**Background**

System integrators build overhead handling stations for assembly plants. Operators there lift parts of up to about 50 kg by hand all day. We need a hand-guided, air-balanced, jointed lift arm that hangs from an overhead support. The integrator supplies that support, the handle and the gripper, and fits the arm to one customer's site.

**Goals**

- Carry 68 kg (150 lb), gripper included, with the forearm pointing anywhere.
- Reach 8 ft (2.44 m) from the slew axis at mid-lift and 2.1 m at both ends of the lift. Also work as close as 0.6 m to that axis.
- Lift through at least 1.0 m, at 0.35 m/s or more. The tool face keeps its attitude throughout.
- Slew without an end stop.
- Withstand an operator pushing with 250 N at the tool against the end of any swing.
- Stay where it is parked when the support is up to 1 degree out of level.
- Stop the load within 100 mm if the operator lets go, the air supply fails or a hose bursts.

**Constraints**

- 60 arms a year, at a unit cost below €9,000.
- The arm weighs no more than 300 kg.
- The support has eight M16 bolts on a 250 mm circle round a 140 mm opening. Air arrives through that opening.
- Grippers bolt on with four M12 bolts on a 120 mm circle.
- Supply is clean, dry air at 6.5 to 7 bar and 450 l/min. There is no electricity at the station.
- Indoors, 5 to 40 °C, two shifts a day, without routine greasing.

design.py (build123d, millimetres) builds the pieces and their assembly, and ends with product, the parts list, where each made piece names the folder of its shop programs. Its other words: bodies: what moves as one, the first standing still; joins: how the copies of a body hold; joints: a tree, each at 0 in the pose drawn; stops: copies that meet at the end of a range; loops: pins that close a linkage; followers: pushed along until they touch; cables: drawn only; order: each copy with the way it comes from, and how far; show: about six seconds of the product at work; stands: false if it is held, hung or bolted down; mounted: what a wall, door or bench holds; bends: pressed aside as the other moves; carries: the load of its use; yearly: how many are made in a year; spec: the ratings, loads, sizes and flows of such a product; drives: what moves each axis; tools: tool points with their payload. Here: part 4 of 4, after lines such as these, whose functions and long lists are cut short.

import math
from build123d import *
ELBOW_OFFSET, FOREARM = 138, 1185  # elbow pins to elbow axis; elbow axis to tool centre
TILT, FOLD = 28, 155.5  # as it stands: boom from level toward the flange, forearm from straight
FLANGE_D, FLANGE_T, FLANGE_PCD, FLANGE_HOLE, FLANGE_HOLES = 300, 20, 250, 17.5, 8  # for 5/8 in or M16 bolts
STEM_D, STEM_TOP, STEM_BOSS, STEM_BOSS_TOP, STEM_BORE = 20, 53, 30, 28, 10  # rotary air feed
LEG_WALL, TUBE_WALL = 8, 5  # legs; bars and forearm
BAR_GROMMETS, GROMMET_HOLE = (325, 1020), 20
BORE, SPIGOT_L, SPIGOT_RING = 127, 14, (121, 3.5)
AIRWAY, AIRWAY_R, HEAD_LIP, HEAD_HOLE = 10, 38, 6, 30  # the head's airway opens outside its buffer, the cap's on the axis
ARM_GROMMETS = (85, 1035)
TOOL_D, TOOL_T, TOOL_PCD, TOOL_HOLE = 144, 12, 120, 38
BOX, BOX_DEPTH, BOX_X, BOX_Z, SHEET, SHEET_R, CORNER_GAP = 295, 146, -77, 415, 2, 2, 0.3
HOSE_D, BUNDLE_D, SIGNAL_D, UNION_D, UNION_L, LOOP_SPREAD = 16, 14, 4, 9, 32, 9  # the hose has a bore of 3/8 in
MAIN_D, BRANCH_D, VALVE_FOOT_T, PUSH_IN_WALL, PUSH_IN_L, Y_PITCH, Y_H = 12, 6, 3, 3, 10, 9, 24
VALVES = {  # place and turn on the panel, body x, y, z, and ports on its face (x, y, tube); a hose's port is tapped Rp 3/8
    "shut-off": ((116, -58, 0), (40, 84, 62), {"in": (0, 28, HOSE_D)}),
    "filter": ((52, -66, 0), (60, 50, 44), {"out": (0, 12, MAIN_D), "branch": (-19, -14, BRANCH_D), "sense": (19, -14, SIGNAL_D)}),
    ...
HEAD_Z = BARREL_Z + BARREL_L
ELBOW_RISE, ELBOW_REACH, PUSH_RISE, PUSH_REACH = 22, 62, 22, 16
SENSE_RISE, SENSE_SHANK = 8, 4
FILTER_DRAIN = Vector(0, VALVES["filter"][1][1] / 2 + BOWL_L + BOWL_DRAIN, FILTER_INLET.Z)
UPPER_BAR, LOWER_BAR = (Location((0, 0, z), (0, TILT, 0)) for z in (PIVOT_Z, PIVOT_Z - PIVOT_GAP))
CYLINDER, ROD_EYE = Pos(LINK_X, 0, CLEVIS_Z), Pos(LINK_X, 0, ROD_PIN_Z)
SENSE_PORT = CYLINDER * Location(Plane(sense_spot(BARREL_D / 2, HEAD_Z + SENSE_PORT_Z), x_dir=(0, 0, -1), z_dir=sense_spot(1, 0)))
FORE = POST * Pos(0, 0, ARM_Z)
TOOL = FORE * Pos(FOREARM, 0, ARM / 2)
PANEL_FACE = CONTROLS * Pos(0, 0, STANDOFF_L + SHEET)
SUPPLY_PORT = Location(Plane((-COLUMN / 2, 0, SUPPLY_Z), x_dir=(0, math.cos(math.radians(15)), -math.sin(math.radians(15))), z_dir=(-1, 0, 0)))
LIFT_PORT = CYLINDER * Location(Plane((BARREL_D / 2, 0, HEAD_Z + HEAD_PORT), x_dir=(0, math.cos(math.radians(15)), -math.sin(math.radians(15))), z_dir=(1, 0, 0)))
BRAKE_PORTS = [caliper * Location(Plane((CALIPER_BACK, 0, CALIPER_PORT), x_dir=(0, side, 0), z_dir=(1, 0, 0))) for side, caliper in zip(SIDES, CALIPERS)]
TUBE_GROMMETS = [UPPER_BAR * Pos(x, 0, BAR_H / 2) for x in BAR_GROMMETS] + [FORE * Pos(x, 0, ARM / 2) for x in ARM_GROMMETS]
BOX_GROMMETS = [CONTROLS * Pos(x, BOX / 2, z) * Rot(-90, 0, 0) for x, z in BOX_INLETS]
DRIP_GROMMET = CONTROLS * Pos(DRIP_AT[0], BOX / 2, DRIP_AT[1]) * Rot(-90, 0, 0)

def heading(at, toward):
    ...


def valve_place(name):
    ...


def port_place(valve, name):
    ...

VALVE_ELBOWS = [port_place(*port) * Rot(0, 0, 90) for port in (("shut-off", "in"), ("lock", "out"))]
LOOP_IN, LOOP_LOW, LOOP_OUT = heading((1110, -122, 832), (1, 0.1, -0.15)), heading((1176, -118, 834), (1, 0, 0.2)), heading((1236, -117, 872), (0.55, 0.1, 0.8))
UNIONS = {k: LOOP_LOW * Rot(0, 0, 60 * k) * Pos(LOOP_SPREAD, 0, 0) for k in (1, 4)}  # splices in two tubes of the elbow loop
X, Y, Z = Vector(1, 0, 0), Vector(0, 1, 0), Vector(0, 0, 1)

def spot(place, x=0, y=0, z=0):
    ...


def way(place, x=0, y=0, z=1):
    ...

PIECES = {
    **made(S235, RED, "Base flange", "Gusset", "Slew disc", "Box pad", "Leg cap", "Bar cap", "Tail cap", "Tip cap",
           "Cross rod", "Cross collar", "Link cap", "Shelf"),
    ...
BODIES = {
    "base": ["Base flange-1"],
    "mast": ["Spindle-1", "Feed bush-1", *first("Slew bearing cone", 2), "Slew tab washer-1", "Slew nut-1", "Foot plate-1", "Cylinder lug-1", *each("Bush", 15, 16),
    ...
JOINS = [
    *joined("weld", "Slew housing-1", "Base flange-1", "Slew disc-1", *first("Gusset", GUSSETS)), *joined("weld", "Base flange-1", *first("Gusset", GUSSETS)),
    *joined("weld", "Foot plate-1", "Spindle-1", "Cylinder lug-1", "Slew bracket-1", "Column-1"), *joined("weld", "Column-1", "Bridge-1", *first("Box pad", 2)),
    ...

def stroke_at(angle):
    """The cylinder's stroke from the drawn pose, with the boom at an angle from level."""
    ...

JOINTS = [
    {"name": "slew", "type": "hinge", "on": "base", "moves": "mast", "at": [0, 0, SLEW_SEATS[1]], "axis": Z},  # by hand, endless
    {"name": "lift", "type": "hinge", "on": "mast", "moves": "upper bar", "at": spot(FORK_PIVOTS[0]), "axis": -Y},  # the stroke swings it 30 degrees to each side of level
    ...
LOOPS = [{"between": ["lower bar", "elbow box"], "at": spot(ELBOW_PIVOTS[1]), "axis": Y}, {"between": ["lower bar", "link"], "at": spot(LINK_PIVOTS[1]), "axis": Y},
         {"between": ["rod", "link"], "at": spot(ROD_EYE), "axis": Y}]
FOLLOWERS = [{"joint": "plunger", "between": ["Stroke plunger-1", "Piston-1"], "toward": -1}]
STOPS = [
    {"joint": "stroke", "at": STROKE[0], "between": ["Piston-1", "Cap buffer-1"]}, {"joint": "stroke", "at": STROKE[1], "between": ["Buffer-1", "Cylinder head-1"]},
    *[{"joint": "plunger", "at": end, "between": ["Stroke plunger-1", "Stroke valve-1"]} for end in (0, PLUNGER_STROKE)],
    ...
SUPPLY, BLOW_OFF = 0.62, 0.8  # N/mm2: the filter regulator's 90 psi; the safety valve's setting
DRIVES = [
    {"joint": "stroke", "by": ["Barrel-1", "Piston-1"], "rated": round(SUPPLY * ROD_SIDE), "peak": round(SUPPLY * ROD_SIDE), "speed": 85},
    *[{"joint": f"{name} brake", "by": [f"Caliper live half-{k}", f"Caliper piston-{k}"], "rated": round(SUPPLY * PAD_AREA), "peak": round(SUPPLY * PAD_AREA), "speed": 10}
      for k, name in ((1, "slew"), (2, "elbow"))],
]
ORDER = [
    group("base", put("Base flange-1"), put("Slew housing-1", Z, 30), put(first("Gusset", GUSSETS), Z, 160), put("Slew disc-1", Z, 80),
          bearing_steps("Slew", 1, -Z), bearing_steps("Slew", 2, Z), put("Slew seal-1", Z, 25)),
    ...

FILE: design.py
def hose(d, finish, *points):
    """Points are (body, place) or (body, place, direction); without a direction the hose runs smoothly from one neighbour to the other."""
    spots, through = [Vector(*point[1]) for point in points], []
    for k, point in enumerate(points):
        toward = Vector(*point[2]) if len(point) > 2 else sum(((b - a).normalized() for a, b in zip(spots[max(k - 1, 0):k + 1], spots[max(k, 1):k + 2])), Vector())
        through.append([point[0], list(point[1]), [round(v, 3) for v in toward.normalized()]])
    return {"d": d, "finish": finish, "through": through}


def on(body, *places):
    return [(body, place) for place in places]


def port(valve, name, branch=0):
    """Where a tube leaves a valve; branch -1 or 1 is an outlet of the Y in that port."""
    return "mast", spot(port_place(valve, name), 0, branch * Y_PITCH / 2, abs(branch) * Y_H), Y


def over_panel(*places):
    return on("mast", *[spot(PANEL_FACE, *place) for place in places])


def hose_end(body, elbow, leaving):
    return body, spot(elbow, ELBOW_REACH, 0, ELBOW_RISE), way(elbow, leaving, 0, 0)


def jumper(finish, source, sink, *between):
    """A tube from one port to another, through places over the panel."""
    return hose(VALVES[sink[0]][2][sink[1]][2], finish, port(*source), *over_panel(*between), (*port(*sink)[:2], -Y))


def through(body, grommet, outward, wall):
    """Straight through a grommet, out of its wall or into it."""
    points = [(body, spot(grommet, z=z), way(grommet, z=1 if outward else -1)) for z in (-wall - 3, 6)]
    return points if outward else points[::-1]


def along(body, place, x, z):
    return body, spot(place, x, 0, z), way(place, 1, 0, 0)


def strand(place, k, z=0):
    """Where the kth of the bundle's six tubes lies, at a place whose z runs along it."""
    return spot(place * Rot(0, 0, 60 * k), SIGNAL_D + 0.3, 0, z)


def to_bundle(k, source, *between):
    """A signal tube from a valve to where the bundle is wrapped, under the middle grommet."""
    return hose(SIGNAL_D, STRANDS[k], port(*source), *over_panel(*between), ("mast", strand(BOX_GROMMETS[1], k, -SHEET - 3), Z))


def beside_bundle(angle):
    """Out through the middle grommet, against the bundle's wrap."""
    return through("mast", BOX_GROMMETS[1] * Rot(0, 0, angle) * Pos((BUNDLE_D + SIGNAL_D) / 2, 0, 0), True, SHEET)


def wrap_end(body, place):
    return body, spot(place), way(place)


def bare(k):
    """The kth tube between the wrap's two ends, at the foot of the elbow loop; in two lengths, where it has a union."""
    start, end = (("elbow box", strand(place, k), way(place)) for place in (LOOP_IN, LOOP_OUT))
    low = [("elbow box", spot(LOOP_LOW * Rot(0, 0, 60 * k), LOOP_SPREAD, 0, z), way(LOOP_LOW)) for z in (-UNION_L / 2, -1, 1, UNION_L / 2)]
    lengths = [(start, *low[:2]), (*low[2:], end)] if k in UNIONS else [(start, low[0], low[-1], end)]
    return [hose(SIGNAL_D, STRANDS[k], *points) for points in lengths]


HOSE, WRAP, SLEEVING, ORANGE, GREEN, BLUE, YELLOW = "black rubber", "#e4e6d6 plastic", "#f0dcdc plastic", "#d98a3c plastic", "#5fa565 plastic", "#3f74c2 plastic", "#c9b95a plastic"
STRANDS = [ORANGE, GREEN, YELLOW, ORANGE, YELLOW, GREEN]  # elbow brake, run, release, unload, load, supply
TOOL_END = heading((272, 374, 744), (-0.75, 0.35, -0.6))
BRANCH, ELBOW_SLEEVE_END, SLEW_SLEEVE_START, SLEW_SLEEVE_END = heading((1183, -111, 862), (0.15, 0, 1)), (1345, -10, 962), (-44, 141, 588), (212, -86, 126)
# Air only; there are no electrics. The circuit in the box
# Supply: clean dry air, 6.5 to 7 bar, 450 l/min, Rp 3/8 port in the air stem > column (reservoir, 7 l, safety valve, drain cock) > hose > shut-off valve > filter regulator.
# The feed is open both ways, so the plant's own lock-out vents the column, which the shut-off valve's gauge reads. That valve takes a padlock, dumps all behind it and refills softly.
# For service the arm is lowered, and the lock valve's manual release and the check valve's button let out the air that they keep. The filter drains by a tube through the box's floor.
# Lift: filter regulator > booster > lock valve > hose > burst valve > rod side of the cylinder. The cap side breathes through a throttle, which cushions a runaway.
# The burst valve passes any inflow, so a pick-up can't trip it. It shuts at 700 l/min of outflow: lowering makes 390, a failed hose 1500 with the bare arm.
# Pilot: filter regulator > manifold > balance regulator for the empty tool or for the loaded tool > selector > dome of the booster.
# Bundle to the tool: supply, run, load, unload, release. They end loose until a tool is fitted; its gripper must keep its part without air, and its handle gives:
# "run", while its lever is held and its stop button is out; "load", steadily, from the valve that senses a gripped part, so that an empty tool is never driven up;
# "unload", while the set-down button is held or no part is gripped. "Unload" overrules "load"; with neither, as when a tube fails, the selector stays as it is.
# So "unload" in mid-air lowers the load only while two controls are held, and "load" takes it again when the button is let go.
# Stop: tapping ahead of the regulator > brake valve, on "run" > pilot monitor, open while the booster's dome has over 2.2 bar > pilot of the lock valve, which opens over 5.6 bar.
# The cylinder is thus shut when the lever is let go, the supply fails, or any pilot tube comes off, after a drop of about 40 mm; when air returns, nothing moves without "run".
# Release: "unload" > release valve > timer > gripper. The release valve senses the rod side itself, behind the burst valve, and opens only within 0.2 bar of the empty setting,
# which must last for the timer's 0.5 s. A hanging load reads more. The stroke valve vents the sensing tube from 4 mm before the bottom buffer, so a load that rests
# on the buffer reads nothing, as does a failed tube, which loses only the 5 l/min of that valve's orifice. In each case the gripper stays shut.
# A lost load sends "unload" and the booster exhausts, but the cylinder's air still throws the bare arm up to 0.6 m, at up to 1.8 m/s; near the top the cap's buffer takes it.
# Brakes: manifold > check valve > Y > brake valve > Y > one tube to the slew caliper, one through the bundle to the elbow caliper. They are on without "run";
# if the supply fails, the check valve keeps the air that is in them and in the tool.
CABLES = [
    hose(HOSE_D, HOSE, hose_end("mast", SUPPLY_PORT, 1), *on("mast", (-120, 124, 632), (-180, 146, 604)), *through("mast", BOX_GROMMETS[0], False, SHEET), hose_end("mast", VALVE_ELBOWS[0], -1)),

    hose(HOSE_D, HOSE, hose_end("mast", VALVE_ELBOWS[1], 1), *through("mast", BOX_GROMMETS[2], True, SHEET), *on("mast", (58, 132, 624), (150, 160, 640), (247, 184, 668)),
         ("cylinder", (296, 142, 712)), hose_end("cylinder", LIFT_PORT, -1)),
    jumper(BLUE, ("filter", "out"), ("booster", "in"), (37, -56, 108), (2, -58, 120), (-30, -59, 102)),
    jumper(BLUE, ("booster", "out"), ("lock", "in"), (-21, -93, 85), (-57, -95, 99), (-95, -97, 86)),
    jumper(BLUE, ("filter", "branch"), ("manifold", "feed"), (24, -67, 100), (1, -33, 97), (-24, 6, 75)),
    jumper(BLUE, ("manifold", "empty"), ("empty", "in"), (-18, 38, 56), (0, 74, 67), (10, 113, 68)),
    jumper(BLUE, ("manifold", "loaded"), ("loaded", "in"), (-32, 11, 61), (-16, -7, 63)),
    jumper(BLUE, ("manifold", "hold"), ("check", "in"), (-58, 47, 59), (-48, 77, 63)),
    jumper(BLUE, ("check", "out", 1), ("brake", "in"), (-61, 103, 76), (-55, 82, 70)),
    jumper(ORANGE, ("empty", "out"), ("selector", "empty"), (9, 99, 60), (-2, 83, 66), (-14, 60, 55)),
    jumper(ORANGE, ("loaded", "out"), ("selector", "loaded"), (-16, 13, 62), (-31, 32, 61)),
    jumper(ORANGE, ("selector", "out"), ("booster", "pilot"), (-21, 24, 68), (-19, -19, 72), (-23, -61, 75)),
    jumper(ORANGE, ("booster", "dome"), ("monitor", "pilot"), (-55, -93, 69), (-75, -88, 65)),
    jumper(GREEN, ("filter", "sense"), ("brake", "lock in"), (50, -54, 109), (8, -28, 95), (-26, 20, 77)),
    jumper(GREEN, ("brake", "lock out"), ("monitor", "in"), (-79, 44, 60), (-81, 7, 60)),
    jumper(GREEN, ("monitor", "out"), ("lock", "pilot"), (-75, -59, 77), (-101, -69, 83)),
    jumper(YELLOW, ("selector", "unload", 1), ("release", "in"), (-67, 60, 77), (-64, 84, 70)),
    jumper(YELLOW, ("release", "out"), ("timer", "in"), (-83, 90, 61), (-113, 68, 64)),
    hose(SIGNAL_D, HOSE, port("release", "pilot"), *over_panel((-32, 78, 73), (-6, 85, 80), (-1, 115, 56)), *beside_bundle(150),
         *on("mast", (-54, 139, 591), (27, 100, 594), (76, 82, 589), (120, 62, 620)), ("cylinder", (143, 39, 695)), ("cylinder", spot(SENSE_PORT, PUSH_REACH, 0, SENSE_RISE), Z)),  # sensing tube
    hose(BRANCH_D, HOSE, ("mast", spot(valve_place("filter"), *FILTER_DRAIN), Z), *over_panel((6, 81, 48), (-53, 105, 70)), *through("mast", DRIP_GROMMET, True, SHEET)),
    to_bundle(0, ("brake", "out", 1), (-23, 85, 75), (-13, 99, 82), (3, 123, 70)),
    to_bundle(1, ("brake", "pilot"), (-13, 79, 51), (-9, 92, 62), (-1, 118, 63)),
    to_bundle(2, ("timer", "out"), (-113, 86, 61), (-64, 101, 62), (-14, 115, 64)),
    to_bundle(3, ("selector", "unload", -1), (-61, 63, 77), (-42, 87, 80), (-20, 113, 70)),
    to_bundle(4, ("selector", "load"), (-50, 57, 53), (-29, 83, 64), (-11, 111, 68)),
    to_bundle(5, ("check", "out", -1), (-49, 131, 81), (-22, 123, 82), (-3, 126, 74)),
    hose(BUNDLE_D, WRAP, *through("mast", BOX_GROMMETS[1], True, SHEET), *on("mast", (-104, 138, 630), (-160, 98, 735), (-180, 45, 855), (-165, -22, 980), (-135, -62, 1120), (-106, -72, 1275), (-68, -70, 1368), (5, -68, 1403)),
         *on("upper bar", (165, -50, 1385), (280, -16, 1335)), *through("upper bar", TUBE_GROMMETS[0], False, TUBE_WALL),
         along("upper bar", UPPER_BAR, BAR_GROMMETS[0] + 55, -18), along("upper bar", UPPER_BAR, BAR_GROMMETS[1] - 55, -18), *through("upper bar", TUBE_GROMMETS[1], True, TUBE_WALL),
         *on("upper bar", (962, -48, 984), (986, -112, 970)), *on("elbow box", (1006, -140, 912), (1056, -135, 851)), wrap_end("elbow box", LOOP_IN)),
    hose(SIGNAL_D, STRANDS[0], ("elbow box", strand(LOOP_IN, 0), way(LOOP_IN)), ("elbow box", (1160, -114, 843)), wrap_end("elbow box", BRANCH)),
    *[tube for k in range(1, 6) for tube in bare(k)],
    hose(BUNDLE_D, WRAP, wrap_end("elbow box", LOOP_OUT), *on("elbow box", (1260, -106, 938), (1246, -74, 1014)),
         *on("forearm", (1196, -22, 1060), (1148, 22, 1052)), *through("forearm", TUBE_GROMMETS[2], False, TUBE_WALL),
         along("forearm", FORE, ARM_GROMMETS[0] + 45, -19), along("forearm", FORE, ARM_GROMMETS[1] - 45, -19), *through("forearm", TUBE_GROMMETS[3], True, TUBE_WALL),
         *on("forearm", (294, 398, 1056), (330, 354, 1020), (338, 344, 930), (332, 346, 845)), wrap_end("forearm", TOOL_END)),
    *[hose(SIGNAL_D, STRANDS[k], ("forearm", strand(TOOL_END, k), way(TOOL_END)), ("forearm", spot(TOOL_END * Rot(0, 0, 60 * k), 2 * SIGNAL_D, 0, 55), way(TOOL_END))) for k in range(1, 6)],
    hose(10, SLEEVING, wrap_end("elbow box", BRANCH), *on("elbow box", (1194, -110, 925), (1218, -76, 991)), *on("forearm", (1262, -28, 1010), (1310, -3, 992), ELBOW_SLEEVE_END)),
    hose(SIGNAL_D, ORANGE, ("forearm", ELBOW_SLEEVE_END, (4, -2, -5)), ("elbow caliper", spot(BRAKE_PORTS[1], PUSH_REACH, 0, PUSH_RISE), way(BRAKE_PORTS[1], -1, 0, 0))),
    hose(SIGNAL_D, ORANGE, port("brake", "out", -1), *over_panel((-22, 75, 72), (-11, 94, 77), (-10, 117, 73)), *beside_bundle(210), ("mast", (-64, 157, 583)), ("mast", SLEW_SLEEVE_START, (5, -4, 0.5))),
    hose(10, SLEEVING, *on("mast", SLEW_SLEEVE_START, (10, 102, 582), (76, 86, 578), (108, 44, 536), (112, 5, 440), (118, -25, 300), (148, -78, 212), (184, -94, 164), SLEW_SLEEVE_END)),
    hose(SIGNAL_D, ORANGE, ("mast", SLEW_SLEEVE_END, (3, 2, -3)), ("mast", (216, -58, 116)), ("slew caliper", spot(BRAKE_PORTS[0], PUSH_REACH, 0, PUSH_RISE), way(BRAKE_PORTS[0], -1, 0, 0))),
]

PAYLOAD, HAND = 68, 250  # kg; N
product = {
    "name": "Air-balanced jointed lift arm, 150 lb", "yearly": 60, "pieces": PIECES, "bodies": BODIES, "joins": JOINS, "joints": JOINTS, "loops": LOOPS, "stops": STOPS, "followers": FOLLOWERS,
    "bends": [[f"Stop pad-{k}", f"Stop vane-{k}"] for k in (1, 2)],
    "drives": DRIVES, "tools": [{"on": "Tool flange-1", "at": spot(TOOL, z=TOOL_T), "payload_kg": PAYLOAD}], "cables": CABLES, "order": ORDER,
    "stands": False, "mounted": ["Base flange-1"],  # on a support with an opening for the air stem and the slew nut
    "carries": [{"on": ["Tool flange-1"], "newtons": round(PAYLOAD * 9.81), "way": Z}],  # in service it hangs, and the load pulls away from the flange
    "show": [{"move": {"stroke": stroke_at(-15), "elbow": -100}, "seconds": 1.2}, {"move": {"stroke": stroke_at(25), "elbow": -FOLD, "slew": -40}, "seconds": 1.6},
             {"move": {"stroke": stroke_at(0), "elbow": -200, "slew": 70}, "seconds": 1.6}, {"move": {"stroke": stroke_at(-20), "elbow": -90, "slew": 10}, "seconds": 1.2},
             {"move": {"stroke": 0, "elbow": 0, "slew": 0}, "seconds": 1}],
    "spec": {
        "grams": 272000,
        "flows": [{"of": "air", "bar": round(10 * SUPPLY, 1), "in": [0, 0, STEM_BOSS_TOP], "out": spot(SUPPLY_PORT, ELBOW_REACH - 3, 0, ELBOW_RISE), "bore": 8},
                  {"of": "air", "bar": round(10 * SUPPLY, 1), "in": spot(LIFT_PORT, ELBOW_REACH - 3, 0, ELBOW_RISE), "out": spot(CYLINDER, AIRWAY_R, 0, HEAD_Z - 2 * SPIGOT_L), "bore": 8}],
        "loads": [{"on": "Tool flange-1", "newtons": round(PAYLOAD * 9.81), "way": Z, "at": spot(TOOL, z=TOOL_T)},
                  {"joint": "elbow", "newton_metres": round(HAND * FOREARM / 1000)}, {"in": "Column-1", "bar": 10 * BLOW_OFF}, {"in": "Barrel-1", "bar": 10 * BLOW_OFF}],
        "mates": [["Base flange-1", f"PCD {FLANGE_PCD}"], ["Tool flange-1", f"PCD {TOOL_PCD}"]],
    },
}
